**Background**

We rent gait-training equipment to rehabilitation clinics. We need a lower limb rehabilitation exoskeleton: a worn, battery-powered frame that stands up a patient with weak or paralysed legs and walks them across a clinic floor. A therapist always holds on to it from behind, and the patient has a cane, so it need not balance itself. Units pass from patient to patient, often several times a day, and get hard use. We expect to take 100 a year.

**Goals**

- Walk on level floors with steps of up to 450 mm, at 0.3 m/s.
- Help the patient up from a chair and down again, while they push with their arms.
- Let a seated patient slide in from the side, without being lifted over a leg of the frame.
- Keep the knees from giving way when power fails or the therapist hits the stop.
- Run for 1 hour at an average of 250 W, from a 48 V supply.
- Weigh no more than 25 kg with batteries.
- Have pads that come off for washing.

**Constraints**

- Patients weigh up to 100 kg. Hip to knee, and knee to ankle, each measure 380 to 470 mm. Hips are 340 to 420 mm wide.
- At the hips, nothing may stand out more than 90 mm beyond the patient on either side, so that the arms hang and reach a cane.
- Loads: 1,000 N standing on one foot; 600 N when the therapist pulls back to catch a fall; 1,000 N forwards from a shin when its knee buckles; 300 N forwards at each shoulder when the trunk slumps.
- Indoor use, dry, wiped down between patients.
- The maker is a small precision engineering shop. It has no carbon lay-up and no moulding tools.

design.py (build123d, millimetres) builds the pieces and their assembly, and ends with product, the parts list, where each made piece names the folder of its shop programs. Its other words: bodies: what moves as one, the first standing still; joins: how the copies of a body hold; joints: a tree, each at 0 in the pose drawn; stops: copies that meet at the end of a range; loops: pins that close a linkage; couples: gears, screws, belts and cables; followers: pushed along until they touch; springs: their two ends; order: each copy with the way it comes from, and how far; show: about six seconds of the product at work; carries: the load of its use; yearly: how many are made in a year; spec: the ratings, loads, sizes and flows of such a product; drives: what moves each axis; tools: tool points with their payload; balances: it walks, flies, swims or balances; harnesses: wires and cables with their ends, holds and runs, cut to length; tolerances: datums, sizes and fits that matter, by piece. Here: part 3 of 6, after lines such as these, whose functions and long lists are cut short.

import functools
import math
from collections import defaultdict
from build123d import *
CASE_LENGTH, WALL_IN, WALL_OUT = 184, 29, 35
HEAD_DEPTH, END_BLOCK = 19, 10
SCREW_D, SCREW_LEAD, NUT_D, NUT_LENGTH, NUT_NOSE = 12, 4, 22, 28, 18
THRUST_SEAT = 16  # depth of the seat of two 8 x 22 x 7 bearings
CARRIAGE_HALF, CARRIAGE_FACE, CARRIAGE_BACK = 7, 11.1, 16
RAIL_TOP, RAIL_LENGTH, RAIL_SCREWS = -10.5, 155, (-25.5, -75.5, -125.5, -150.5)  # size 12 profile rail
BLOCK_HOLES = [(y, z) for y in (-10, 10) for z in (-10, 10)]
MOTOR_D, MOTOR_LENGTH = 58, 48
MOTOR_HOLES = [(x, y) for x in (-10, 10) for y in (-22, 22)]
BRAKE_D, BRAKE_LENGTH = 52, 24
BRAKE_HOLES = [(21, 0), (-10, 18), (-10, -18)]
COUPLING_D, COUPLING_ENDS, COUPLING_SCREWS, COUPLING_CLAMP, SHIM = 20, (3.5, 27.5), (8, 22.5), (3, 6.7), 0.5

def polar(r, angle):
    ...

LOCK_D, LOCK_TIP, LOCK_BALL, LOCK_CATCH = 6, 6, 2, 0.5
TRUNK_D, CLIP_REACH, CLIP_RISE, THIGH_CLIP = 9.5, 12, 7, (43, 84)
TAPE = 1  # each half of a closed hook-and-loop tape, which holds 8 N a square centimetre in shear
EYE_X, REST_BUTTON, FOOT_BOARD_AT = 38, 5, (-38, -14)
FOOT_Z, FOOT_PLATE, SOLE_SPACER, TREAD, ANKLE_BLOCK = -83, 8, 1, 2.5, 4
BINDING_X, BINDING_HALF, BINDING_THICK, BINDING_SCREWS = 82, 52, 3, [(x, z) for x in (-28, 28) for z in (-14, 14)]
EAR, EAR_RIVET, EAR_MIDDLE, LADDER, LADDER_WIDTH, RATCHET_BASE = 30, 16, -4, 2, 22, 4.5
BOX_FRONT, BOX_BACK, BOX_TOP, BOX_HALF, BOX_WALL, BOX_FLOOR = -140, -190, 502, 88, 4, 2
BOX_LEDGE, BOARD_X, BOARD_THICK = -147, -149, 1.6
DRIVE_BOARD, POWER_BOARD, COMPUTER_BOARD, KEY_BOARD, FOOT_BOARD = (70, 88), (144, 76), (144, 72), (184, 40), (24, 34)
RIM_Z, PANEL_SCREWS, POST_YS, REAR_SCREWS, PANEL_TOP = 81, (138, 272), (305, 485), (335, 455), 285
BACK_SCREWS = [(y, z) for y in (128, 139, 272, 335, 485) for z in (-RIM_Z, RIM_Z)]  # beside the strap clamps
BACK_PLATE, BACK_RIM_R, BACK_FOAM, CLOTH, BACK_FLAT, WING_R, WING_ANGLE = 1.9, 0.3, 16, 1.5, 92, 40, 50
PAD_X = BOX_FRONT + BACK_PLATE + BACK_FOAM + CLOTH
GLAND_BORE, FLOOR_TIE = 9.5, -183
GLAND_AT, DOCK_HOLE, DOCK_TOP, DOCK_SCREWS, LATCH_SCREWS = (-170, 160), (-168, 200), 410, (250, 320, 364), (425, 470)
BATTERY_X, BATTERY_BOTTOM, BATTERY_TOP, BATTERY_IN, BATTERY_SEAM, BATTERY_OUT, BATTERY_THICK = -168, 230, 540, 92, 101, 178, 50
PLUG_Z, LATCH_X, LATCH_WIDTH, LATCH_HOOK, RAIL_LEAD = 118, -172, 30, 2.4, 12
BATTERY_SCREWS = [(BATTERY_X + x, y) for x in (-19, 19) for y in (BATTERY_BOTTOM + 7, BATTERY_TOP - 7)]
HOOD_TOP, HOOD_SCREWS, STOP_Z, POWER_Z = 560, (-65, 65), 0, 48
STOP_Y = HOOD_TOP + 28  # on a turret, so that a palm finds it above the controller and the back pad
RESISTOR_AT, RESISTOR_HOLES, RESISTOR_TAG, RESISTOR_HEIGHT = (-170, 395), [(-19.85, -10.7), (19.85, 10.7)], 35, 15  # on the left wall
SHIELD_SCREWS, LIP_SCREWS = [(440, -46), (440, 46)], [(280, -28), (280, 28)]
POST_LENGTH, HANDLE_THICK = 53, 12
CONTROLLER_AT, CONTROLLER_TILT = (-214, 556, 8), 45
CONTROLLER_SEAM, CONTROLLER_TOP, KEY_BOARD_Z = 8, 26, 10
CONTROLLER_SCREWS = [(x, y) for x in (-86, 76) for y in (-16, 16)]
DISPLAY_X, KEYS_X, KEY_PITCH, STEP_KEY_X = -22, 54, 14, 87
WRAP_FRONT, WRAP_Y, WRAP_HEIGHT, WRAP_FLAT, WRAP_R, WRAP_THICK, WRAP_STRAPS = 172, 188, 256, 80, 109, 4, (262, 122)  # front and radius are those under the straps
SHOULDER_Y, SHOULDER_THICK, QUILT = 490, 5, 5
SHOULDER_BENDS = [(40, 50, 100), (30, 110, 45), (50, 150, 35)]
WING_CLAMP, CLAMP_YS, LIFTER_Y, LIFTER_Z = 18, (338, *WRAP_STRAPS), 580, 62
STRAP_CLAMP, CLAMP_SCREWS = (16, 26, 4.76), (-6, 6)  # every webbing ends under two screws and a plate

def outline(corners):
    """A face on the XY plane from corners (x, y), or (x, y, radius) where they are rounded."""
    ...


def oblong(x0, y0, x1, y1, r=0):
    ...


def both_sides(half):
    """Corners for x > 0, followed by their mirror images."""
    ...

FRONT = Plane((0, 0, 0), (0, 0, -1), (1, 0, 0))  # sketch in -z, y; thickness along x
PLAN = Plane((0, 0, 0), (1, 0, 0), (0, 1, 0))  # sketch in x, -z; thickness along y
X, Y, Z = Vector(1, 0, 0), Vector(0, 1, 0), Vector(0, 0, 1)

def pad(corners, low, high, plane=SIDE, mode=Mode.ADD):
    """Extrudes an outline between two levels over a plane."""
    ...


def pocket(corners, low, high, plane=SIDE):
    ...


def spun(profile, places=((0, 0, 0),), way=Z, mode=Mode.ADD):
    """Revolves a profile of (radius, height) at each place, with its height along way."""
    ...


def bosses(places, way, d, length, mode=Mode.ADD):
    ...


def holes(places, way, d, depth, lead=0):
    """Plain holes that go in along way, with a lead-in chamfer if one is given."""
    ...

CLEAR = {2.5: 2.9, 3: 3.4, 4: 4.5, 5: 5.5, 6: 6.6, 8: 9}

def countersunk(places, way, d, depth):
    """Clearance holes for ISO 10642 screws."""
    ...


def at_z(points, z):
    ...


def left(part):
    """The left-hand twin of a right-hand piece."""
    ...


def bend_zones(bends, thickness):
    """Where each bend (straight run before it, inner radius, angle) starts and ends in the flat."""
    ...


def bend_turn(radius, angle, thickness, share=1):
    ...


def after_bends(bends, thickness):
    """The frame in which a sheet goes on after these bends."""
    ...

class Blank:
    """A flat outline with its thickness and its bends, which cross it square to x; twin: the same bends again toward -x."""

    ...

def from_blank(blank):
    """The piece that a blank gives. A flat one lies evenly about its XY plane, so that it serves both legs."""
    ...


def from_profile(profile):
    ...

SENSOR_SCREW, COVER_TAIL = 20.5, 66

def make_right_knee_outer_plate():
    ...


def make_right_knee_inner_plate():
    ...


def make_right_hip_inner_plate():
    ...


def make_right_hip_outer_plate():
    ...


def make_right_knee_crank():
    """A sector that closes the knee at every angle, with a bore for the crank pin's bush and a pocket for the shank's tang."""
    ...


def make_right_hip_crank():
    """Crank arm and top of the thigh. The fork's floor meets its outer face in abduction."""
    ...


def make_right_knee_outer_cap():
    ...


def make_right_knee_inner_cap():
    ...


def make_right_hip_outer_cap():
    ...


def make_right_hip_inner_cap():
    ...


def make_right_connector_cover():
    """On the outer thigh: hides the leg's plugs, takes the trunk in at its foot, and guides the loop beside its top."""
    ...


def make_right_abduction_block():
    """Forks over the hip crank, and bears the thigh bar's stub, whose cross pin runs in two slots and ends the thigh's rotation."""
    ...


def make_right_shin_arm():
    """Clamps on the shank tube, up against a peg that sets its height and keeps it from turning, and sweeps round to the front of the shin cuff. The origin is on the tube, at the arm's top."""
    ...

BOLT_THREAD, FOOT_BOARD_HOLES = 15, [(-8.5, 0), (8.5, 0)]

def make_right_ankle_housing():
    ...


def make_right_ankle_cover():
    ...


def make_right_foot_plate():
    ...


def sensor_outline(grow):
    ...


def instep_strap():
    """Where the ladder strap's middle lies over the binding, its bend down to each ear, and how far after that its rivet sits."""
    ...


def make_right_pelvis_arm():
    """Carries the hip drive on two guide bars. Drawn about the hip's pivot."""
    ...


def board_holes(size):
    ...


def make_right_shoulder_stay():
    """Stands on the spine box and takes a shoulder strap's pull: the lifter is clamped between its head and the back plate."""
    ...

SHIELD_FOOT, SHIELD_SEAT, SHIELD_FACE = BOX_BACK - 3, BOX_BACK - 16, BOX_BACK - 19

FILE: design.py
def make_rear_cover():
    """Carries the shield on two bosses. Two lugs reach behind the ribbed panel."""
    with BuildPart() as p:
        pad(oblong(-BOX_HALF, PANEL_TOP + 0.5, BOX_HALF, BOX_TOP, 4), SHIELD_FOOT, BOX_BACK, FRONT)
        pocket(oblong(-38, 386, 38, 488, 12), SHIELD_FOOT, BOX_BACK, FRONT)
        bosses([(SHIELD_FOOT, y, z) for y, z in SHIELD_SCREWS], -X, 8, SHIELD_FOOT - SHIELD_SEAT - 2)
        holes([(SHIELD_SEAT + 2, y, z) for y, z in SHIELD_SCREWS], X, 2.3, 10)
        for y, z in LIP_SCREWS:
            pad(oblong(-z - 4, y - 4, -z + 4, y + 14, 3.5), BOX_BACK, BOX_BACK + 8, FRONT)
        holes([(BOX_BACK, y, z) for y, z in LIP_SCREWS], X, 2.3, 8)
        for s in (1, -1):
            holes([(BOX_BACK, y, s * RIM_Z) for y in REAR_SCREWS], -X, CLEAR[4] + 0.5, 3)
            for y in POST_YS:
                pocket(oblong(s * (RIM_Z - 7.5), y - 7.5, s * (RIM_Z + 20), y + 7.5, 7), BOX_BACK - 3, BOX_BACK, FRONT)
    return p.part


HANDLE = [(0, 302, 200), (95, 286, 20), (88, 390, 400), (94, 512, 11), (69, 512, 11), (65, 390, 400), (69, 316, 14), (0, 327, 200)]
HANDLE += [(-x, y, r) for x, y, r in reversed(HANDLE) if x]
HANDLE_X, HANDLE_ROUND = BOX_BACK - POST_LENGTH, 4


def make_handle():
    """The therapist's grip frame."""
    with BuildPart() as p:
        pad(HANDLE, HANDLE_X - HANDLE_THICK, HANDLE_X, FRONT)
        fillet([e for k in (0, -1) for e in p.faces().sort_by(Axis.X)[k].edges()], HANDLE_ROUND)
        spots = [(HANDLE_X - HANDLE_THICK, y, s * RIM_Z) for y in POST_YS for s in (1, -1)]
        holes(spots, X, CLEAR[6], HANDLE_THICK)
        holes(spots, X, 11, 7)
    return p.part


HANDLE_POST = [(3.3, 0), (6.5, 0), (7, 0.5), (7, POST_LENGTH - 0.5), (6.5, POST_LENGTH), (3.3, POST_LENGTH)]


def make_handle_post():
    return from_profile(HANDLE_POST)


CONTROLLER = Location(Plane(CONTROLLER_AT, (0, 0, 1), (*polar(1, 180 - CONTROLLER_TILT), 0)))
CRADLE_MAGNETS = (-48, 32)
LEAD_AT = (-206, 538)  # behind the left battery's way out
HOOD_HALF = 75


def make_top_hood():
    """Carries the stop and power buttons, and the sloped cradle of the hand controller."""
    def on_slope(y, z, *rest):
        spot = (CONTROLLER * Pos(0, y, z)).position
        return (spot.X, spot.Y, *rest)

    with BuildPart() as p:
        pad([(BOX_FRONT - 0.5, BOX_TOP), (BOX_FRONT - 0.5, HOOD_TOP, 4), (-184, HOOD_TOP, 2), on_slope(22, -5, 2), on_slope(22, 0, 1), on_slope(-29.5, 0), on_slope(-29.5, 7, 1), on_slope(-33, 7, 1),
             on_slope(-33, -5, 3), (BOX_BACK - 3, BOX_TOP + 8, 6), (BOX_BACK - 3, BOX_TOP + 0.5), (BOX_BACK, BOX_TOP + 0.5), (BOX_BACK, BOX_TOP)], -HOOD_HALF, HOOD_HALF)
        room = [(BOX_FRONT - 3, BOX_TOP + 3), (BOX_FRONT - 3, HOOD_TOP - 3, 2), (-187, HOOD_TOP - 3), on_slope(14, -5), on_slope(-28, -5), (BOX_BACK + 1, BOX_TOP + 10), (BOX_BACK + 1, BOX_TOP + 3)]
        pocket(room, 3 - HOOD_HALF, HOOD_HALF - 3)
        pocket(oblong(BOX_BACK + 6, -60, BOX_FRONT - 6, 60, 4), BOX_TOP, BOX_TOP + 3, PLAN)
        holes([(BATTERY_X, BOX_TOP, z) for z in HOOD_SCREWS], Y, CLEAR[4] + 0.5, 3)
        holes([(BATTERY_X, HOOD_TOP, z) for z in HOOD_SCREWS], -Y, 8.5, 3)
        spun([(0, 0), (15, 0), (15, STOP_Y - HOOD_TOP, 2), (0, STOP_Y - HOOD_TOP)], [(BATTERY_X, HOOD_TOP, STOP_Z)], Y)
        holes([(BATTERY_X, HOOD_TOP - 3, STOP_Z)], Y, 25.5, STOP_Y - HOOD_TOP)
        holes([(BATTERY_X, STOP_Y, STOP_Z), (BATTERY_X, HOOD_TOP, POWER_Z)], -Y, 16.2, 3)  # 16 mm panel switches
        holes([(*LEAD_AT, -HOOD_HALF)], Z, 10, 3)
        holes([(CONTROLLER * Pos(x, 0, 0)).position for x in CRADLE_MAGNETS], -Plane(CONTROLLER).z_dir, 12.2, 3)
    return p.part


# ---- Batteries

def tee(wider, thicker, x=BATTERY_X):
    """The dock's rail in plan."""
    return outline([(x + a, -z) for a, z in both_sides([(6 + wider, BATTERY_IN - 1), (6 + wider, 94.5 - thicker), (10 + wider, 94.5 - thicker), (10 + wider, 98 + thicker)])])


@functools.cache
def make_right_battery_dock():
    """The battery slides down its rail onto the socket in its foot."""
    x, foot = BATTERY_X, DOCK_HOLE[1] - 14
    with BuildPart() as p:
        pad(oblong(x - 18, foot, x + 18, DOCK_TOP), BOX_HALF, BATTERY_IN - 0.3)
        pad(tee(0, 0), BATTERY_BOTTOM, DOCK_TOP - RAIL_LEAD, PLAN)
        loft([PLAN.offset(DOCK_TOP - RAIL_LEAD) * tee(0, 0), PLAN.offset(DOCK_TOP) * tee(-3, -1)], ruled=True)  # its tip finds the battery's slot
        pad([(-BOX_HALF, foot), (-128, foot, 10), (-140, BATTERY_BOTTOM - 12, 10), (-140, BATTERY_BOTTOM), (-BOX_HALF, BATTERY_BOTTOM)], x - 18, x + 18, FRONT)
        pocket(oblong(x - 5.2, -PLUG_Z - 9.2, x + 5.2, -PLUG_Z + 9.2), foot + 10, BATTERY_BOTTOM, PLAN)
        pocket(oblong(x - 6.2, -PLUG_Z - 18.2, x + 6.2, -PLUG_Z + 18.2, 3), BATTERY_BOTTOM - 5, BATTERY_BOTTOM, PLAN)
        pocket([(-BOX_HALF, foot + 3), (-126, foot + 3, 8), (-132, BATTERY_BOTTOM - 16), (-BOX_HALF, BATTERY_BOTTOM - 16)], x - 15, x + 15, FRONT)
        holes([(x, BATTERY_BOTTOM - 5, PLUG_Z + s * 14) for s in (1, -1)], -Y, 2.3, 11)
        holes([(x, y, 98) for y in DOCK_SCREWS], -Z, 11, 1)
        countersunk([(x, y, 96) for y in DOCK_SCREWS], -Z, 4, 8)
    return p.part


def make_battery_latch():
    """Its tongue snaps over the top of the battery, and lets go at 9 N; the slots let it be set down onto it."""
    face = BATTERY_IN - 0.3
    with BuildPart() as p:
        pad([(-z, y) for z, y in [(BOX_HALF, DOCK_TOP + 6), (face, DOCK_TOP + 6), (face, BATTERY_TOP), (face + LATCH_HOOK, BATTERY_TOP), (face + LATCH_HOOK, BATTERY_TOP + 1),
                                  (face - 0.7, BATTERY_TOP + 9), (face - 0.7, BATTERY_TOP + 12), (BOX_HALF, BATTERY_TOP + 12)]], -LATCH_WIDTH / 2, LATCH_WIDTH / 2, FRONT)
        for y in LATCH_SCREWS:
            loft([Pos(0, y, z) * outline(oblong(-r, -r - 1.5, r, r + 1.5, r)) for r, z in ((4.48, face), (2.25, face - 2.23), (2.25, BOX_HALF))], ruled=True, mode=Mode.SUBTRACT)
    return p.part


def battery_body(wall, start):
    """The pack's outside, or with a wall its room, from the plane z = start outward."""
    half = BATTERY_THICK / 2 - wall
    with BuildPart(mode=Mode.PRIVATE) as body:
        pad([(-start, BATTERY_BOTTOM + wall), (wall - BATTERY_OUT, BATTERY_BOTTOM + wall, 34 - wall), (wall - BATTERY_OUT, BATTERY_TOP - wall, 4 - wall), (-start, BATTERY_TOP - wall)],
            BATTERY_X - half, BATTERY_X + half, FRONT)
        pad([(BATTERY_X + x, -z, r) for x, z, r in [(-half, start, 0), (-half, BATTERY_OUT - wall, 5 - wall), (half - 12, BATTERY_OUT - wall, 5), (half, BATTERY_OUT - wall - 10, 5), (half, start, 0)]],
            BATTERY_BOTTOM, BATTERY_TOP, PLAN, Mode.INTERSECT)
    return body.part


@functools.cache
def make_right_battery_case():
    with BuildPart() as p:
        add(battery_body(0, BATTERY_SEAM))
        add(battery_body(2.5, BATTERY_SEAM), mode=Mode.SUBTRACT)
        for x, y in BATTERY_SCREWS:
            pad(oblong(x - 4.5, y - 5, x + 4.5, y + 5, 1), BATTERY_SEAM, BATTERY_SEAM + 12)
        holes(at_z(BATTERY_SCREWS, BATTERY_SEAM), Z, 2.3, 12)
        pocket(oblong(BATTERY_X - 5.3, BATTERY_BOTTOM, BATTERY_X + 5.3, BATTERY_BOTTOM + 3), BATTERY_SEAM, PLUG_Z + 9.3)
    return p.part


def make_battery_lid():
    with BuildPart() as p:
        pad(oblong(-BATTERY_THICK / 2, BATTERY_BOTTOM, BATTERY_THICK / 2, BATTERY_TOP), BATTERY_IN, BATTERY_SEAM)
        pocket(tee(0.3, 0.3, 0), BATTERY_BOTTOM, DOCK_TOP + 2, PLAN)
        loft([PLAN.offset(BATTERY_BOTTOM) * tee(3.3, 1.5, 0), PLAN.offset(BATTERY_BOTTOM + RAIL_LEAD) * tee(0.3, 0.3, 0)], ruled=True, mode=Mode.SUBTRACT)  # flared mouth
        for hollow in [oblong(-21, DOCK_TOP + 6, 21, BATTERY_TOP - 14, 3)] + [oblong(s * 13.5, BATTERY_BOTTOM + 16, s * 22.5, DOCK_TOP + 2, 3) for s in (1, -1)]:
            pocket(hollow, BATTERY_IN + 2.5, BATTERY_SEAM)
        spots = [(x - BATTERY_X, y, BATTERY_IN) for x, y in BATTERY_SCREWS]
        holes(spots, Z, 3.2, 9)
        holes(spots, Z, 6.2, 6.5)
    return p.part


# ---- Hand controller: X along it, Z out of its face

KEY_SPOTS = {"Arrow key": [(KEYS_X, KEY_PITCH, 90), (KEYS_X, -KEY_PITCH, -90)], "Side key": [(KEYS_X + KEY_PITCH, 0, 0), (KEYS_X - KEY_PITCH, 0, 180)],
             "Enter key": [(KEYS_X, 0, 0)], "Menu key": [(KEYS_X - KEY_PITCH, -KEY_PITCH, 0)], "Step key": [(STEP_KEY_X, 0, 0)]}
SWITCH_TOP = KEY_BOARD_Z + BOARD_THICK + 5
CONTROLLER_END, LEAD_Z, KEY_TRAVEL, KEY_PROUD = -106, 17, 0.25, 2.4
GASKET, LENS, DISPLAY_RISE, DISPLAY_RIM = 0.6, 1.5, 5, 3
UNDER_FACE = CONTROLLER_TOP - 2.5 - GASKET  # the top of the keys' flanges and of the display


def display_window(grow):
    return oblong(-47 - grow, -15 - grow, 47 + grow, 15 + grow, 3 + grow)


def controller_outline(inset):
    i = inset
    return [(CONTROLLER_END + i, -29 + i, 20 - i), (0, -25 + i, 600), (106 - i, -29 + i, 26 - i), (106 - i, 29 - i, 26 - i), (0, 25 - i, 600), (CONTROLLER_END + i, 29 - i, 20 - i)]


def key_outline(name, grow):
    if name == "Arrow key":
        face = outline([(-5, -5, 1), (2, -5, 1), (6.5, 0, 1), (2, 5, 1), (-5, 5, 1)])
    elif name == "Side key":
        face = outline([(-4.5, -6.5, 1), (5, -6.5, 6), (5, 6.5, 6), (-4.5, 6.5, 1)])
    elif name == "Enter key":
        face = outline([(*corner, 1.5) for corner in hexagon(10.5)])
    else:
        return Face(Wire.make_circle(5 + grow))
    return Face(face.outer_wire().offset_2d(grow)) if grow else face


def make_controller_front():
    def oval(a, b, z):
        return Pos(STEP_KEY_X, 0, z) * Face(Wire.make_ellipse(a, b))

    with BuildPart() as p:
        pad(controller_outline(0), CONTROLLER_SEAM, CONTROLLER_TOP)
        fillet(p.faces().sort_by(Axis.Z)[-1].edges(), 3.5)
        spun([(0, 0), (8, 0), (8.8, 1), (8.8, 14), (0, 18)], [(CONTROLLER_END, 0, LEAD_Z + 1.5)], X)  # boss round the lead
        pocket(controller_outline(2.5), CONTROLLER_SEAM, CONTROLLER_TOP - 2.5)
        bosses(at_z(CONTROLLER_SCREWS, KEY_BOARD_Z + BOARD_THICK), Z, 6.5, 13)
        holes(at_z(CONTROLLER_SCREWS, KEY_BOARD_Z + BOARD_THICK), Z, 2.3, 10)
        rim = CONTROLLER_TOP + KEY_PROUD + 2.5  # the step key lies in a dish, whose rim guards it
        loft([oval(13, 19.5, CONTROLLER_TOP), oval(11.5, 18, rim)], ruled=True)
        loft([oval(7, 9, CONTROLLER_TOP), oval(10, 16.5, rim)], ruled=True, mode=Mode.SUBTRACT)
        for grow, depth in ((0, 3), (2, LENS)):
            pocket(Pos(DISPLAY_X, 0) * outline(display_window(grow)), CONTROLLER_TOP - depth, CONTROLLER_TOP)
        for name, spots in KEY_SPOTS.items():
            for x, y, angle in spots:
                pocket(Pos(x, y) * Rot(0, 0, angle) * key_outline(name, 0.3), CONTROLLER_TOP - 3, CONTROLLER_TOP)
        holes([(CONTROLLER_END, 0, LEAD_Z)], X, 10, 3)
    return p.part


def make_controller_back():
    with BuildPart() as p:
        pad(controller_outline(0), 0, CONTROLLER_SEAM)
        fillet(p.faces().sort_by(Axis.Z)[0].edges(), 3.5)
        pocket(controller_outline(2.5), 2.5, CONTROLLER_SEAM)
        bosses(at_z(CONTROLLER_SCREWS, 2), Z, 9, 6)
        bosses(at_z(CONTROLLER_SCREWS, 2), Z, 7, KEY_BOARD_Z - 2)
        bosses([(x, 0, 2) for x in CRADLE_MAGNETS], Z, 16, 2.5)
        holes(at_z(CONTROLLER_SCREWS, 0), Z, 3.2, KEY_BOARD_Z)
        holes(at_z(CONTROLLER_SCREWS, 0), Z, 6.2, 6)
        holes([(x, 0, 0) for x in CRADLE_MAGNETS], Z, 12.2, 3)
    return p.part


def make_display_frame():
    """Bears the display's rim on the key board."""
    with BuildPart() as p:
        pad(oblong(-50, -17, 50, 17, 1), 0, DISPLAY_RISE)
        pocket(oblong(-51, DISPLAY_RIM - 17, 50 - DISPLAY_RIM, 17 - DISPLAY_RIM, 1), 0, DISPLAY_RISE)
    return p.part


def display_gasket_blank():
    """Presses the display onto its frame, and keeps dust from under the lens."""
    return Blank(display_window(2), 1, openings=[display_window(0)])


def make_display_gasket():
    return from_blank(display_gasket_blank())


def display_lens_blank():
    """Bonded all round into the front's rebate, so that a thumb bears on the case and cleaning fluid stays out."""
    return Blank(display_window(1.8), LENS)


def make_display_lens():
    return from_blank(display_lens_blank())


def key(name):
    """Stands on its switch, and is kept in by a flange."""
    flange = UNDER_FACE - SWITCH_TOP
    with BuildPart() as p:
        pad(key_outline(name, 0), 0, CONTROLLER_TOP + KEY_PROUD - SWITCH_TOP)
        fillet(p.faces().sort_by(Axis.Z)[-1].edges(), 0.9)
        pad(key_outline(name, 1), flange - 1.2, flange)
    return p.part


def make_arrow_key():
    return key("Arrow key")


def make_side_key():
    return key("Side key")


def make_enter_key():
    return key("Enter key")


def make_round_key():
    return key("Round key")


# ---- Circuit boards, bare, and their sockets: family, place, and the net on each pin

PHASES, MOTOR_SUPPLY = ("U", "V", "W"), ("VM", "GND")
MOTOR_ENCODER, JOINT_ENCODER, FOOT_LINK = (("+3V3", "GND", f"{link}_A", f"{link}_B") for link in ("MOTOR", "JOINT", "FOOT"))  # RS-485, half duplex
BRAKE_COIL = ("VBRAKE", "BRAKE")
BUS, CONTROLLER_LINK = ("+12V", "GND", "CANH", "CANL"), ("+5V", "GND", "CANH", "CANL")
COMPUTER_LINK = (*CONTROLLER_LINK, "MAIN_ON", "PRECHARGE", "STOP_SENSE", "BAT_SENSE", "MID_SENSE", "DUMP_SENSE", "NTC1", "NTC2")
FEEDBACK = MOTOR_ENCODER + JOINT_ENCODER + FOOT_LINK + BRAKE_COIL
SERVO_SOCKETS = {"J1": ("VH", 6, 1, MOTOR_SUPPLY), "J2": ("VH", -3, -37.5, PHASES), "J3": ("PHD", -12, 39, FEEDBACK), "J4": ("PH", 14, 38.5, (*BUS, "ID"))}
OUTLET_XS = (46, 16, -46, -16)  # one pair of sockets for each servo board
# On the power board, sockets of one series and pin count have one pin-out, so that no lead fits where it would do harm.
POWER_SOCKETS = {"J2": ("PH", 0, 33, COMPUTER_LINK), "J11": ("PH", 22, 33, ("+12V", "STOP")), "J12": ("PH", 57, 33, ("STANDBY", "SWITCHED", "")),
                 "J13": ("VH", -44, 31.5, ("DUMP_FEED", "DUMP_FEED", "DUMP", "DUMP")), "J14": ("VH", -59, 0.2, ("MID", "MID", "MID")),
                 "J15": ("XH", -30.5, 32, ("STOP", "COILS")), "J16": ("PH", -64.5, -25, ("NTC1", "GND", "NTC2", "GND")),
                 **{f"J{3 + k}": ("VH", x - 8, -30, (f"VM{k + 1}", "GND")) for k, x in enumerate(OUTLET_XS)}, **{f"J{7 + k}": ("PH", x + 6, -32, ("STOP", *BUS[1:], f"ID{k + 1}")) for k, x in enumerate(OUTLET_XS)}}
BATTERY_INLET = (-62, -14)
COMPUTER_SOCKETS = {"J1": ("PH", 0, -20, COMPUTER_LINK), "J2": ("PH", -48, 22, CONTROLLER_LINK)}
KEY_SOCKETS = {"J1": ("GH", -79, 0, CONTROLLER_LINK)}
FOOT_SOCKETS = {"J1": ("GH", 0, 13, FOOT_LINK), "J2": ("GH", 0, -12.6, ("+3V3", "HEEL", "TOE"))}


def board(size, spots, d=3.2):
    with BuildPart() as p:
        pad(oblong(-size[0] / 2, -size[1] / 2, size[0] / 2, size[1] / 2, 2), 0, BOARD_THICK)
        holes(at_z(spots, 0), Z, d, BOARD_THICK)
    return p.part


def make_servo_board():
    return board(DRIVE_BOARD, board_holes(DRIVE_BOARD))


def make_power_board():
    return board(POWER_BOARD, board_holes(POWER_BOARD))


def make_computer_board():
    return board(COMPUTER_BOARD, board_holes(COMPUTER_BOARD))


def make_key_board():
    return board(KEY_BOARD, CONTROLLER_SCREWS)


def make_foot_board():
    return board(FOOT_BOARD, FOOT_BOARD_HOLES, 2.7)


# ---- Back plate and soft goods: x across the wearer, y up, z toward the wearer

def back_layer(thickness, under, grow, **cuts):
    """One layer of the back, which lies on layers of the thickness under; its wings curve forward."""
    bends = [(BACK_FLAT, WING_R + BACK_PLATE - under - thickness, WING_ANGLE)]
    tip = bend_zones(bends, thickness)[0][1] + 32 + grow
    return Blank(both_sides([(80, -30 - grow, 30), (tip, 30, 20), (tip, 400, 40), (BACK_FLAT - 3, 500, 20), (BACK_FLAT - 3, 590 + grow, 26)]), thickness, bends, twin=True, **cuts)


def back_plate_blank():
    windows = [oblong(-half, low, half, high, 16) for half, low, high in ((66, -8, 104), (68, 146, 294), (68, 312, 474), (44, 504, 548))] + [oblong(-30, 562, 30, 578, 7)]
    wing = bend_zones([(BACK_FLAT, WING_R, WING_ANGLE)], BACK_PLATE)[0][1] + WING_CLAMP
    clamps = [(s * x, y, CLEAR[4]) for s in (1, -1) for c in CLAMP_SCREWS for x, y in [(LIFTER_Z + c, LIFTER_Y), *((wing, y + c) for y in CLAMP_YS)]]
    return back_layer(BACK_PLATE, 0, 0, openings=windows, round_holes=[(z, y, CLEAR[5]) for y, z in BACK_SCREWS] + clamps)


def make_back_plate():
    with BuildPart() as p:
        add(from_blank(back_plate_blank()))
        sides = p.faces().sort_by(SortBy.AREA)[-10:]  # middle, bends and wings, in front and behind
        borders = [edge for side in sides for edge in side.outer_wire().edges()]
        fillet([edge for edge in borders if borders.count(edge) == 1], BACK_RIM_R)  # brushed round where the hand meets it
    return p.part


def clamp_holes(x, y):
    return [(x, y + c, CLEAR[4]) for c in CLAMP_SCREWS]


def strap_clamp_blank():
    x, y, thickness = STRAP_CLAMP
    return Blank(oblong(-x / 2, -y / 2, x / 2, y / 2, 3), thickness)


def make_strap_clamp():
    with BuildPart() as p:
        add(from_blank(strap_clamp_blank()))
        holes([(0, y, STRAP_CLAMP[2] / 2) for y in CLAMP_SCREWS], -Z, 4, STRAP_CLAMP[2])
    return p.part


def back_foam_blank():
    rows = [(BACK_SCREWS[0][0], BACK_SCREWS[2][0])] + [(y, y) for y, z in BACK_SCREWS[4::2]]
    return back_layer(BACK_FOAM, BACK_PLATE, 3, openings=[oblong(z - 6, low - 8, z + 6, high + 8, 5) for low, high in rows for z in (-RIM_Z, RIM_Z)])


def make_back_foam():
    return from_blank(back_foam_blank())


def back_cover_blank():
    return back_layer(CLOTH, BACK_PLATE + BACK_FOAM, 3)


def make_back_cover():
    return from_blank(back_cover_blank())


def lumbar_pad_blank():
    return Blank(oblong(-88, -50, 88, 50, 14), QUILT)


def make_lumbar_pad():
    return from_blank(lumbar_pad_blank())


def back_cushion_blank():
    return Blank(oblong(-40, -170, 40, 170, 16), QUILT)


def make_back_cushion():
    return from_blank(back_cushion_blank())


def wing_pad_blank():
    return Blank(oblong(-14, -36, 14, 36, 8), QUILT)


def make_wing_pad():
    return from_blank(wing_pad_blank())


FACING = 1  # cloth that is sewn on as a binding or a panel


def back_yoke_blank():
    return Blank(oblong(-86, -18, 86, 18, 10), FACING)


def make_back_yoke():
    return from_blank(back_yoke_blank())


def seat_flap_blank():
    return Blank([(-20, -88), (36, -88), (44, -125, 6), (92, -110, 36), (92, 110, 36), (44, 125, 6), (36, 88), (-20, 88)], 4, [(12, 20, 50)])


def make_seat_flap():
    return from_blank(seat_flap_blank())


WRAP_SIDE, WRAP_EDGES = 95, ((-WRAP_HEIGHT / 2 - 4, 22 - WRAP_HEIGHT / 2), (WRAP_HEIGHT / 2 - 4, WRAP_HEIGHT / 2 + 4))

def wrap_layer(thickness, under, edges, corner, short=0):
    """edges: the heights of its lower and upper edge, each in the middle and at the ends."""
    bends, ((low, low_end), (high, high_end)) = [(WRAP_FLAT / 2, WRAP_R - under - thickness, 90)], edges
    end = bend_zones(bends, thickness)[0][1] + WRAP_SIDE - short
    return Blank(both_sides([(0, low, 300), (end, low_end, corner), (end, high_end, corner), (0, high, 300)]), thickness, bends, twin=True)


def wrap_blank():
    return wrap_layer(WRAP_THICK, 2 * TAPE, WRAP_EDGES, 24)


def upper_wrap_binding_blank():
    return wrap_layer(FACING, 2 * TAPE - FACING, ([y - 10 for y in WRAP_EDGES[1]], WRAP_EDGES[1]), 2, 20)


def make_upper_wrap_binding():
    return from_blank(upper_wrap_binding_blank())


def lower_wrap_binding_blank():
    return wrap_layer(FACING, 2 * TAPE - FACING, (WRAP_EDGES[0], [y + 10 for y in WRAP_EDGES[0]]), 2, 20)


def make_lower_wrap_binding():
    return from_blank(lower_wrap_binding_blank())


def wrap_stay_blank():
    return Blank(oblong(-18, -102, 18, 102, 3), FACING)


def make_wrap_stay():
    return from_blank(wrap_stay_blank())


def make_abdominal_wrap():
    return from_blank(wrap_blank())


WEBBING, WRAP_STRAP, WRAP_HOOK = 1.5, 38, 56
WRAP_STRAP_ENDS = {"Wrap strap": (4, 90 - WRAP_HOOK), "Long wrap strap": (-28, 0)}  # where each starts, and how many degrees of the wrap's corner it leaves free


def to_wing(x):
    """The last bend of a webbing that runs back along the wearer's side from x, and then lies behind the wing; and how far after it the clamp sits."""
    wing = Location(FRONT.offset(BOX_FRONT)) * after_bends([(BACK_FLAT, WING_R, WING_ANGLE)], BACK_PLATE)
    along = (WRAP_FLAT / 2 + WRAP_R + wing.position.Z) / math.cos(math.radians(WING_ANGLE))
    tangent = 10 * math.tan(math.radians(90 - WING_ANGLE) / 2)
    return (x - (wing * Pos(along, 0, 0)).position.X - tangent, 10, 90 - WING_ANGLE), along - tangent - WING_CLAMP


def wrap_strap_blank(name="Wrap strap"):
    """From the wrap's front, round its side, to the wing of the back."""
    (start, free), (last, clamp) = WRAP_STRAP_ENDS[name], to_wing(WRAP_FRONT - WRAP_R)
    bends = [(WRAP_FLAT / 2, WRAP_R, 90 - free), last]
    x = bend_zones(bends, WEBBING)[1][1] + clamp
    return Blank(oblong(start, -WRAP_STRAP / 2, x + 14, WRAP_STRAP / 2), WEBBING, bends, round_holes=clamp_holes(x, 0))


def make_wrap_strap():
    return from_blank(wrap_strap_blank())


RING_AT, RING_BAR = 19.5, 3.5


def ring_loop_blank():
    """Sewn to a strap on both sides of its D-ring's bar."""
    radius, slope = 12, 25
    c, s = polar(1, slope)
    bends = [(RING_BAR / 2, radius, slope), ((3 - (2 * radius + WEBBING) * (1 - c)) / s, radius, -slope)]
    end = bend_zones(bends, WEBBING)[1][1] + 3.5
    return Blank(oblong(-end, -15, end, 15), WEBBING, bends, twin=True)


def make_ring_loop():
    return from_blank(ring_loop_blank())


def long_wrap_strap_blank():
    return wrap_strap_blank("Long wrap strap")


def make_long_wrap_strap():
    return from_blank(long_wrap_strap_blank())


SHOULDER_END, SHOULDER_MIDDLE, SHOULDER_SPREAD, PIPING = 55, 81, 132, 3


def shoulder_strap_blank():
    """x runs along the strap from the back pad, y outward."""
    (_, a), (_, b), (_, c) = bend_zones(SHOULDER_BENDS, SHOULDER_THICK)
    middle = [(0, 58), (a + 30, SHOULDER_MIDDLE - 1), (b + 40, SHOULDER_MIDDLE + 1), (c + SHOULDER_END, SHOULDER_SPREAD)]
    return Blank([(x, y - 29, r) for (x, y), r in zip(middle, (8, 200, 200, 20))] + [(x, y + 29, r) for (x, y), r in zip(middle[::-1], (20, 200, 200, 8))], SHOULDER_THICK, SHOULDER_BENDS)


def other_hand(blank):
    blank.face = blank.face.mirror(Plane.XZ)
    return blank


def make_right_shoulder_strap():
    return from_blank(shoulder_strap_blank())


def make_left_shoulder_strap():
    return from_blank(other_hand(shoulder_strap_blank()))


KEEPER_WRAP = 16  # degrees of the strap's second bend, after which the piping starts


def strap_keeper_blank():
    bends = [(4, SHOULDER_BENDS[1][1] + SHOULDER_THICK, KEEPER_WRAP - 6)]
    return Blank(oblong(0, -26, bend_zones(bends, FACING)[0][1] + 3, 26), FACING, bends)


def make_strap_keeper():
    return from_blank(strap_keeper_blank())


def shoulder_piping_blank():
    """The raised cord down the middle of a shoulder strap."""
    (_, upper, angle), (run, lower, last) = SHOULDER_BENDS[1:]
    bends = [(4, upper + SHOULDER_THICK, angle - KEEPER_WRAP), (run, lower + SHOULDER_THICK, last)]
    (_, b), (_, c) = bend_zones(bends, PIPING)
    middle = [(0, SHOULDER_MIDDLE, 0), (b + 40, SHOULDER_MIDDLE + 1, 200), (c + 12, SHOULDER_SPREAD - 14, 0)]
    return Blank([(x, y - 2.5, r) for x, y, r in middle] + [(x, y + 2.5, r) for x, y, r in middle[::-1]], PIPING, bends)


def make_right_shoulder_piping():
    return from_blank(shoulder_piping_blank())


def make_left_shoulder_piping():
    return from_blank(other_hand(shoulder_piping_blank()))


def on_shoulder(angle, thickness):
    """Where a layer starts that lies on the shoulder strap, so many degrees into its second bend."""
    return SHOULDER * after_bends([SHOULDER_BENDS[0], (*SHOULDER_BENDS[1][:2], angle)], SHOULDER_THICK) * Pos(-4, 0, -thickness)


SHOULDER = Location(Plane((PAD_X, SHOULDER_Y, 0), Y, X))
SHOULDER_TIP = (SHOULDER * after_bends(SHOULDER_BENDS, SHOULDER_THICK) * Pos(SHOULDER_END - 20, 0, -WEBBING)).position
SIDE_BEND = (WRAP_FLAT / 2 + WRAP_R - 5 - SHOULDER_SPREAD, 5, 90)  # from the shoulder strap's tip to the wearer's side
LIFTER_TAB, RELEASE_AT, RELEASE_GAP = 60, 30, 6  # a release buckle bridges the gap between each webbing and its tab on the shoulder strap


def lifter_blank():
    """Clamped on its stay behind the back plate, it runs over the pad to a release buckle, and takes the shoulder strap's pull."""
    angle, radius = SHOULDER_BENDS[0][2], 5
    end = (SHOULDER * after_bends(SHOULDER_BENDS[:1], SHOULDER_THICK) * Pos(SHOULDER_BENDS[1][0], 0, 0)).position
    reach, tangent = (end.X - BOX_FRONT) / polar(1, angle)[1], radius * math.tan(math.radians(angle / 2))
    bends = [(end.Y - polar(reach, angle)[0] - tangent - LIFTER_Y, radius, angle)]
    return Blank(oblong(-12, -12.5, bend_zones(bends, WEBBING)[0][1] + reach - tangent - LIFTER_TAB - RELEASE_GAP, 12.5), WEBBING, bends, round_holes=clamp_holes(0, 0))


def make_lifter():
    return from_blank(lifter_blank())


def lifter_tab_blank():
    """Sewn to the shoulder strap, in line with the lifter."""
    return Blank(oblong(-LIFTER_TAB / 2, -12.5, LIFTER_TAB / 2, 12.5), WEBBING)


def make_lifter_tab():
    return from_blank(lifter_tab_blank())


def side_tab_blank():
    """Sewn to the shoulder strap's tip, it reaches round to the release buckle under the arm."""
    return Blank(oblong(-20, -12.5, bend_zones([SIDE_BEND], WEBBING)[0][1] + RELEASE_AT - RELEASE_GAP / 2, 12.5), WEBBING, [SIDE_BEND])


def make_side_tab():
    return from_blank(side_tab_blank())


def side_webbing_blank():
    """From the release buckle under the arm down to the wing of the back; x counts from the end of the side tab's bend."""
    last, clamp = to_wing(SHOULDER_TIP.X - WEBBING - 5)
    bends = [last]
    b, c = bend_zones(bends, WEBBING)[0]
    middle = [(RELEASE_AT + RELEASE_GAP / 2, 0, 0), (RELEASE_AT + 35, 0, 60), (b - 20, CLAMP_YS[0] - SHOULDER_TIP.Y, 60), (c + clamp + 14, CLAMP_YS[0] - SHOULDER_TIP.Y, 0)]
    return Blank([(x, y - 12.5, r) for x, y, r in middle] + [(x, y + 12.5, r) for x, y, r in middle[::-1]], WEBBING, bends, round_holes=clamp_holes(c + clamp, middle[-1][1]))


def make_right_side_webbing():
    return from_blank(side_webbing_blank())


def make_left_side_webbing():
    return from_blank(other_hand(side_webbing_blank()))


def chest_strap_blank():
    return Blank(oblong(-36, -10, 36, 10), WEBBING)


def make_chest_strap():
    return from_blank(chest_strap_blank())


# ---- Left-hand twins

def make_left_knee_outer_plate():
    return left(make_right_knee_outer_plate())


def make_left_knee_inner_plate():
    return left(make_right_knee_inner_plate())


def make_left_hip_inner_plate():
    return left(make_right_hip_inner_plate())


def make_left_hip_outer_plate():
    return left(make_right_hip_outer_plate())


def make_left_knee_crank():
    return left(make_right_knee_crank())


def make_left_hip_crank():
    return left(make_right_hip_crank())


def make_left_abduction_block():
    return left(make_right_abduction_block())


def make_left_shin_arm():
    return left(make_right_shin_arm())


def make_left_ankle_housing():
    return left(make_right_ankle_housing())


def make_left_ankle_cover():
    return left(make_right_ankle_cover())


def make_left_pelvis_arm():
    return left(make_right_pelvis_arm())


def make_left_shoulder_stay():
    return left(make_right_shoulder_stay())


def make_left_foot_plate():
    return left(make_right_foot_plate())


def make_left_knee_outer_cap():
    return left(make_right_knee_outer_cap())


def make_left_knee_inner_cap():
    return left(make_right_knee_inner_cap())


def make_left_hip_outer_cap():
    return left(make_right_hip_outer_cap())


def make_left_hip_inner_cap():
    return left(make_right_hip_inner_cap())


def make_left_connector_cover():
    return left(make_right_connector_cover())


def make_left_battery_dock():
    return left(make_right_battery_dock())


def make_left_battery_case():
    return left(make_right_battery_case())


# ---- Bought parts, to their catalogue sizes

HEX_KEY = {"ISO4762": {2.5: 2, 3: 2.5, 4: 3, 5: 4, 6: 5, 8: 6}, "ISO7380": {2.5: 1.5, 3: 2, 4: 2.5, 5: 3, 6: 4, 8: 5}, "ISO4026": {3: 1.5, 8: 4}}
HEX_KEY["ISO10642"] = HEX_KEY["ISO7380"]
CAP_HEAD = {2.5: 4.5, 3: 5.5, 4: 7, 5: 8.5, 6: 10, 8: 13}
BUTTON_HEAD = {2.5: 4.7, 3: 5.7, 4: 7.6, 5: 9.5, 6: 10.5, 8: 14}


def hexagon(flats):
    return [polar(flats / math.sqrt(3), 60 * k) for k in range(6)]


def make_screw(standard, d, length):
    r = d / 2
    if standard == "ISO4762":
        top, head = d, [(r, 0), (CAP_HEAD[d] / 2, 0), (CAP_HEAD[d] / 2, 0.9 * d), (CAP_HEAD[d] / 2 - 0.1 * d, d)]
    elif standard == "ISO7380":
        top, head = 0.55 * d, [(r, 0), (BUTTON_HEAD[d] / 2, 0), (BUTTON_HEAD[d] / 2, 0.1 * d), (0.7 * d, 0.38 * d), (0.42 * d, 0.55 * d)]
    elif standard == "ISO10642":
        top, head = 0, [(r, -0.62 * d), (1.12 * d, 0)]
    else:
        top, head = 0, [(r, 0)]
    with BuildPart() as p:
        spun([(0, -length), (0.8 * r, -length), (r, 0.2 * r - length), *head, (0, top)])
        pocket(hexagon(HEX_KEY[standard][d]), top - 0.45 * d, top)
    return p.part


def make_tapping_screw(length):
    with BuildPart() as p:
        spun([(0, -length), (0.3, -length), (1.45, 2.3 - length), (1.45, 0), (2.75, 0), (2.75, 1.4), (1.8, 2.4), (0, 2.4)])
        pocket(oblong(-1.4, -0.35, 1.4, 0.35), 1.1, 2.4)
        pocket(oblong(-0.35, -1.4, 0.35, 1.4), 1.1, 2.4)
    return p.part


def make_key_screw():
    """ISO 4028 M6 x 8, with the tip of its dog point at the origin."""
    with BuildPart() as p:
        spun([(0, 0), (2, 0), (2, 3), (3, 3), (3, 8), (0, 8)])
        pocket(hexagon(3), 6, 8)
    return p.part


def make_nut(d, flats, height):
    with BuildPart() as p:
        pad(hexagon(flats), 0, height)
        holes([(0, 0, 0)], Z, d, height)
    return p.part


def make_dowel(d, length):
    return from_profile([(0, 0), (0.4 * d, 0), (d / 2, 0.1 * d), (d / 2, length - 0.1 * d), (0.4 * d, length), (0, length)])


def make_ring(bore, outside, width):
    return from_profile(oblong(bore / 2, 0, outside / 2, width))


def make_flanged_bush(bore, outside, length, flange):
    return from_profile([(bore / 2, -1, 1.1), (flange / 2, -1), (flange / 2, 0), (outside / 2, 0), (outside / 2, length - 1), (bore / 2, length - 1)])


def make_ball_screw():
    """12 x 4, with machined ends; z = 0 at the top of the frame."""
    end = END_BLOCK - CASE_LENGTH
    with BuildPart() as p:
        spun([(0, end - 5.5), (2.6, end - 5.5), (3, end - 5.1), (3, end), (4, end), (4, end + 1), (SCREW_D / 2, end + 1), (SCREW_D / 2, -THRUST_SEAT), (4, -THRUST_SEAT), (4, 3.5), (3, 3.5), (3, 13.5), (0, 13.5)])
        pocket(oblong(2.5, -4, 4, 4), 5, 14)
    return p.part


def make_ball_nut():
    return from_profile([(SCREW_D / 2 + 0.05, -NUT_LENGTH), (NUT_D / 2, -NUT_LENGTH), (NUT_D / 2, 0), (NUT_NOSE / 2, 0), (NUT_NOSE / 2, 10), (SCREW_D / 2 + 0.05, 10)])


def rail_section(grow):
    return [(WALL_IN - h, z) for z, h in both_sides([(6 + grow, 0), (6 + grow, 4.5 + grow), (5 + grow, 5.5), (6 + grow, 6.5 - grow), (6 + grow, 8 + grow)])]


def make_guide_rail():
    with BuildPart() as p:
        pad(rail_section(0), RAIL_TOP - RAIL_LENGTH, RAIL_TOP, PLAN)
        holes([(WALL_IN, w, 0) for w in RAIL_SCREWS], -X, 4, 8)
    return p.part


def make_guide_block():
    with BuildPart() as p:
        pad(oblong(CARRIAGE_BACK, -22, CARRIAGE_BACK + 10, 22), -13.5, 13.5)
        pocket(rail_section(0.03), -23, 23, PLAN)
        holes([(CARRIAGE_BACK, y, z) for y, z in BLOCK_HOLES], X, 3, 4)
    return p.part


def make_motor_stator():
    with BuildPart() as p:
        spun([(4.05, -2), (10.98, -2), (10.98, 0), (MOTOR_D / 2, 0), (MOTOR_D / 2, MOTOR_LENGTH - 1), (MOTOR_D / 2 - 1, MOTOR_LENGTH), (4.05, MOTOR_LENGTH),
              (4.05, MOTOR_LENGTH - 9), (16.5, MOTOR_LENGTH - 9), (16.5, 9), (4.05, 9)])
        holes(at_z(MOTOR_HOLES, 0), Z, 4, 8)
        holes(at_z(BRAKE_HOLES, MOTOR_LENGTH), -Z, 3, 7)
    return p.part


def make_motor_rotor():
    with BuildPart() as p:
        spun([(0, -15.5), (4, -15.5), (4, 9.1), (16, 9.1), (16, MOTOR_LENGTH - 9.1), (4, MOTOR_LENGTH - 9.1), (4, MOTOR_LENGTH + 12), (0, MOTOR_LENGTH + 12)])
        pocket(oblong(3.5, -4, 5, 4), -16, -5)
        pocket(oblong(3.5, -4, 5, 4), MOTOR_LENGTH + 1, MOTOR_LENGTH + 12)
    return p.part


def make_brake_body():
    with BuildPart() as p:
        spun([(8, 0), (BRAKE_D / 2, 0), (BRAKE_D / 2, BRAKE_LENGTH - 2), (BRAKE_D / 2 - 2, BRAKE_LENGTH), (8, BRAKE_LENGTH), (8, 6.2), (17.5, 6.2), (17.5, 2.8), (8, 2.8)])
        holes(at_z(BRAKE_HOLES, 0), Z, CLEAR[3], BRAKE_LENGTH)
        holes(at_z(BRAKE_HOLES, 20), Z, 6.2, 4)
    return p.part


def make_brake_disc():
    with BuildPart() as p:
        spun([(4, 1), (7, 1), (7, 3), (17, 3), (17, 6), (7, 6), (7, 11), (4, 11)])
        pad(oblong(3.5, -3, 5, 3), 1, 11)
    return p.part


def make_coupling():
    """Each hub is slit and clamped by a screw, and its D bore keys it to the shaft's flat."""
    (low, high), (seat, reach), middle = COUPLING_ENDS, COUPLING_CLAMP, 14
    with BuildPart() as p:
        spun([(3, low), (COUPLING_D / 2, low), (COUPLING_D / 2, high), (4, high), (4, middle), (3, middle)])
        pad(oblong(2.5, -3, 5, 3), 5.5, middle)
        pad(oblong(3.5, -3, 5, 3), middle, 24.5)
        for z0, z1 in ((low, low + 8), (high - 8.5, high)):
            pocket(oblong(-0.4, 0, 0.4, COUPLING_D), z0, z1)
        spots = [(seat, reach, z) for z in COUPLING_SCREWS]
        holes(spots, X, 5, 8)
        holes(spots, -X, CLEAR[2.5], seat)
        holes(spots, -X, 2.5, 13)
    return p.part


def make_joint_sensor():
    with BuildPart() as p:
        spun([(0, -1), (13.45, -1), (13.45, 0), (15, 0), (15, 3), (0, 3)])
        pad(oblong(-3.4, -23.4, 3.4, 23.4, 3), 0, 1.5)
        holes([(0, s * SENSOR_SCREW, 0) for s in (1, -1)], Z, CLEAR[2.5], 1.5)
        pocket(oblong(12.3, -2.6, 16, 2.6), 0.2, 3)  # socket for JST SH 4
    return p.part


def ball_depth(grip):
    return grip + LOCK_BALL / 2 + 0.1


def make_lock_pin(grip, tab):
    """A ball lock pin that goes in toward -z. Its balls give way only while the button in its head is pressed."""
    r, tip = LOCK_D / 2 - 0.02, -grip - LOCK_TIP
    with BuildPart() as p:
        spun([(0, tip), (2, tip), (r, tip + 1.5), (r, 0), (5.5, 0), (5.5, 2), (4.5, 3), (4.5, 9), (7.5, 11), (7.5, 14, 1), (2.5, 14), (2.5, 17, 1), (0, 17)])
        holes([(-LOCK_D / 2, 0, -ball_depth(grip))], X, LOCK_BALL + 0.04, LOCK_D)
        if tab:
            pad([(0, -5), (tab, -2.5, 2), (tab, 2.5, 2), (0, 5)], 11, 13)
    return p.part


def make_lock_ball():
    with BuildPart() as p:
        Sphere(LOCK_BALL / 2)
    return p.part


def make_rest_button():
    return from_profile([(0, -6), (1.6, -6), (2, -5.4), (2, 0), (3, 0), (3, REST_BUTTON), (0, REST_BUTTON)])


def make_braking_resistor():
    """Its base lies on z = 0, and its tags point along X."""
    with BuildPart() as p:
        pad(both_sides([(14, 0), (14, 2), (7, 2), (7, RESISTOR_HEIGHT, 3)]), -24.5, 24.5, Plane.YZ)
        bosses([(-RESISTOR_TAG, 0, 8)], X, 3, 2 * RESISTOR_TAG)
        holes(at_z(RESISTOR_HOLES, 0), Z, 3.2, 2)
    return p.part


def make_thermal_cut_out():
    with BuildPart() as p:
        pad(oblong(-10, -3.75, 10, 3.75, 1), 0, 3.7)
    return p.part


def make_eye_screw():
    """DIN 580 style M8 eye; its tip is the dorsiflexion stop."""
    with BuildPart() as p:
        spun([(0, -22), (3, -22), (4, -21), (4, 0), (8, 0), (8, 3), (5, 6), (0, 6)])
        spun(oblong(7, -5, 14, 5, 2.5), [(0, 0, 16)], Y)
    return p.part


def make_cable_clip():
    """A cushioned P-clip. The cable runs along X, CLIP_REACH from the screw."""
    with BuildPart() as p:
        pad([(-5, -5, 3), (5, -5, 3), (5, CLIP_REACH), (-5, CLIP_REACH)], 0, 2)
        bosses([(-5, CLIP_REACH, CLIP_RISE)], X, 2 * CLIP_RISE - 0.4, 10)
        holes([(-5, CLIP_REACH, CLIP_RISE)], X, TRUNK_D, 10)
        holes([(0, 0, 0)], Z, CLEAR[4], 2)
    return p.part


def make_tie_mount():
    """Its base lies on z = 0; the cable runs along X, and the tie passes under its bridge."""
    with BuildPart() as p:
        pad(oblong(-6.3, -6.3, 6.3, 6.3, 1.5), 0, 1.2)
        pad(oblong(-3, -2, 3, 2), 0, 3.6)
        pocket(oblong(-1.6, -2, 1.6, 2), 1.2, 2.6)
    return p.part


def make_grommet():
    return from_profile([(6.5, -1.5), (8, -1.5), (9.2, 0), (8.5, 0), (8.5, BOX_WALL), (10.5, BOX_WALL), (10.5, BOX_WALL + 1.5), (6.5, BOX_WALL + 1.5)])


def make_gland():
    with BuildPart() as p:
        spun([(0, -8), (8, -8), (8, 0), (7.6, 0), (7.6, 5.5), (10.6, 5.5), (10.6, 19), (7.6, 25), (0, 25)])
        pad(hexagon(19), 0, 3.5)
        holes([(0, 0, -8)], Z, GLAND_BORE, 33)
    return p.part


CELL_D, CELL_LENGTH, CELL_ROWS, DOCK_PITCH = 18.4, 65, 11, 4.4
DOCK_PINS = [(k - 1.5) * DOCK_PITCH for k in range(4)]  # plus, the thermistor's two, minus


def make_cell_pack():
    """7S3P of 18650 cells, with the protection board and the blind-mate plug under them."""
    low = BATTERY_BOTTOM + 60
    with BuildPart() as p:
        bosses([(x, low + 10 + k * 19, BATTERY_SEAM + 1) for k in range(CELL_ROWS) for x in (-9.5, 9.5)][:21], Z, CELL_D, CELL_LENGTH)
        for z in (0, CELL_LENGTH - 8):
            pad(oblong(-20, low - 1, 20, low + CELL_ROWS * 19 + 2, 6), BATTERY_SEAM + z, BATTERY_SEAM + z + 6)
        pad(oblong(-4, BATTERY_BOTTOM + 14, 4, low), BATTERY_SEAM + 1, BATTERY_SEAM + 50)
        pad(oblong(-5, BATTERY_BOTTOM, 5, BATTERY_BOTTOM + 16), PLUG_Z - 9, PLUG_Z + 9)
        holes([(0, BATTERY_BOTTOM, PLUG_Z + z) for z in DOCK_PINS], Y, 2.5, 9)
    return p.part


def make_dock_socket():
    """Z is up, with its face at the origin."""
    with BuildPart() as p:
        pad(oblong(-5, -9, 5, 9), -12, 0)
        pad(oblong(-6, -18, 6, 18, 3), -5, -3)
        bosses([(0, y, -15) for y in DOCK_PINS], Z, 2.5, 23)
        holes([(0, s * 14, -5) for s in (1, -1)], Z, 3.2, 2)
    return p.part


def make_panel_switch(head, height):
    """A 16 mm panel switch."""
    return from_profile([(0, -24), (7, -24), (7, -14), (8, -14), (8, 0), (9, 0), (9, height / 2), (head / 2, height / 2), (head / 2, height, height / 4), (0, height)])


def make_display():
    with BuildPart() as p:
        pad(oblong(-50, -17, 50, 17, 1), DISPLAY_RISE, UNDER_FACE - KEY_BOARD_Z - BOARD_THICK)
        pad(oblong(-49, -13, -46.5, 13), 0, DISPLAY_RISE)
    return p.part


def make_tact_switch():
    with BuildPart() as p:
        pad(oblong(-3, -3, 3, 3), 0, 3.5)
        holes([(0, 0, 3.5)], -Z, 3.56, 1.5)
    return p.part


COIL_D, COIL_PITCH, CORD_D = 13, 6.5, 4.5


def two_arcs(a, start, b, end):
    """Two tangent arcs from a, heading start, to b, heading end."""
    v, t, square = b - a, start + end, 2 * (1 - start.dot(end))
    reach = (math.sqrt(v.dot(t) ** 2 + square * v.dot(v)) - v.dot(t)) / square
    first = Edge.make_tangent_arc(a, start, (a + b + (start - end) * reach) / 2)
    return [first, Edge.make_tangent_arc(first @ 1, first % 1, b)]


def make_coiled_lead():
    """A retractile cord, drawn as it hangs between its two strain reliefs."""
    a, b = (CONTROLLER * Pos(CONTROLLER_END - 30, 0, LEAD_Z)).position, Vector(*LEAD_AT, -HOOD_HALF - 30)
    spine = Edge.make_spline([a + (0, -62, -40), (-230, 420, -182), (-226, 335, -182), (-220, 300, -146), (-216, 340, -113), (-216, 420, -112), (-214, 492, -124)])
    count, stations, across = int(spine.length / COIL_PITCH) * 2, [(a, -Z)], X
    for k in range(count + 1):
        along = spine.tangent_at(k / count)
        across = -(across - along * across.dot(along)).normalized()
        stations.append((spine.position_at(k / count) + across * COIL_D / 2, (along.cross(across) * math.pi * COIL_D + along * COIL_PITCH).normalized()))
    stations[1] = (spine @ 0 - (spine % 0) * 10, spine % 0)
    stations[-1:] = [(spine @ 1 + (spine % 1) * 10, spine % 1), (b, Z)]
    path = Wire([arc for here, there in zip(stations, stations[1:]) for arc in two_arcs(*here, *there)])
    with BuildPart() as p:
        add(Solid.sweep(Plane(a, z_dir=-Z) * Face(Wire.make_circle(CORD_D / 2)), path), clean=False)
    return p.part


def make_strain_relief():
    """Moulded on the coiled lead's ends; z = 0 at the wall, behind which its barb catches."""
    ribs = [c for k in range(5) for c in ((5.5 - 0.4 * k, 10 + 4 * k), (5.5 - 0.4 * k, 12.5 + 4 * k), (3.2, 12.5 + 4 * k), (3.2, 14 + 4 * k))]
    return from_profile([(0, -4), (4.8, -4), (5.8, -3), (5, -3), (5, 0), (6.5, 0), (6.5, 10), *ribs, (0, 30)])


def make_sole_sensor():
    return from_blank(Blank(sensor_outline(0), SOLE_SPACER))


def make_rivet():
    grip = BINDING_THICK + LADDER
    return from_profile([(0, -grip - 2.4), (2, -grip - 1.8), (3.5, -grip), (2, -grip), (2, 0), (3.5, 0), (2, 1.8), (0, 2.4)])


def make_ladder_strap():
    """Riveted at its -x end; its toothed end runs through the ratchet."""
    _, (run, radius, angle), rivet = instep_strap()
    end, half = bend_zones([(run, radius, angle)], LADDER)[0][1], LADDER_WIDTH / 2
    with BuildPart() as p:
        add(Blank(oblong(-end - rivet - 9, -half, end + 46, half, 8), LADDER, [(run, radius, angle)], twin=True, round_holes=[(-end - rivet, 0, 4.2)]).formed())
        gap = Solid.extrude(outline(oblong(-1, 3 - half, 1, half - 3)), (0, 0, 1.7))
        add([Pos(run, 0, 0) * bend_turn(radius, angle, LADDER, k / 12) * Pos(0, 0, -1) * gap for k in range(13)], mode=Mode.SUBTRACT)
    return p.part


def make_ratchet_buckle():
    """Its rivet is at the origin."""
    half = LADDER_WIDTH / 2 + 0.3
    with BuildPart() as p:
        pad(oblong(-16, -15, 16, 15, 4), 0, 14)
        fillet(p.faces().sort_by(Axis.Z)[-1].edges(), 1.5)
        pad(oblong(-28, -11, -10, 11, 4), 11, 13.5)  # lever
        pocket(oblong(-16, -half, 16, half), RATCHET_BASE, RATCHET_BASE + LADDER + 0.3)
        holes([(0, 0, 0)], Z, 4.2, LADDER)
        holes([(0, 0, LADDER)], Z, 8, 12)
    return p.part


def make_d_ring():
    with BuildPart() as p:
        pad([(0, -23, 4), (30, -23, 22), (30, 23, 22), (0, 23, 4)], -1.5, 1.5)
        pocket([(3.5, -19.5, 1), (26.5, -19.5, 18.5), (26.5, 19.5, 18.5), (3.5, 19.5, 1)], -2, 2)
    return p.part
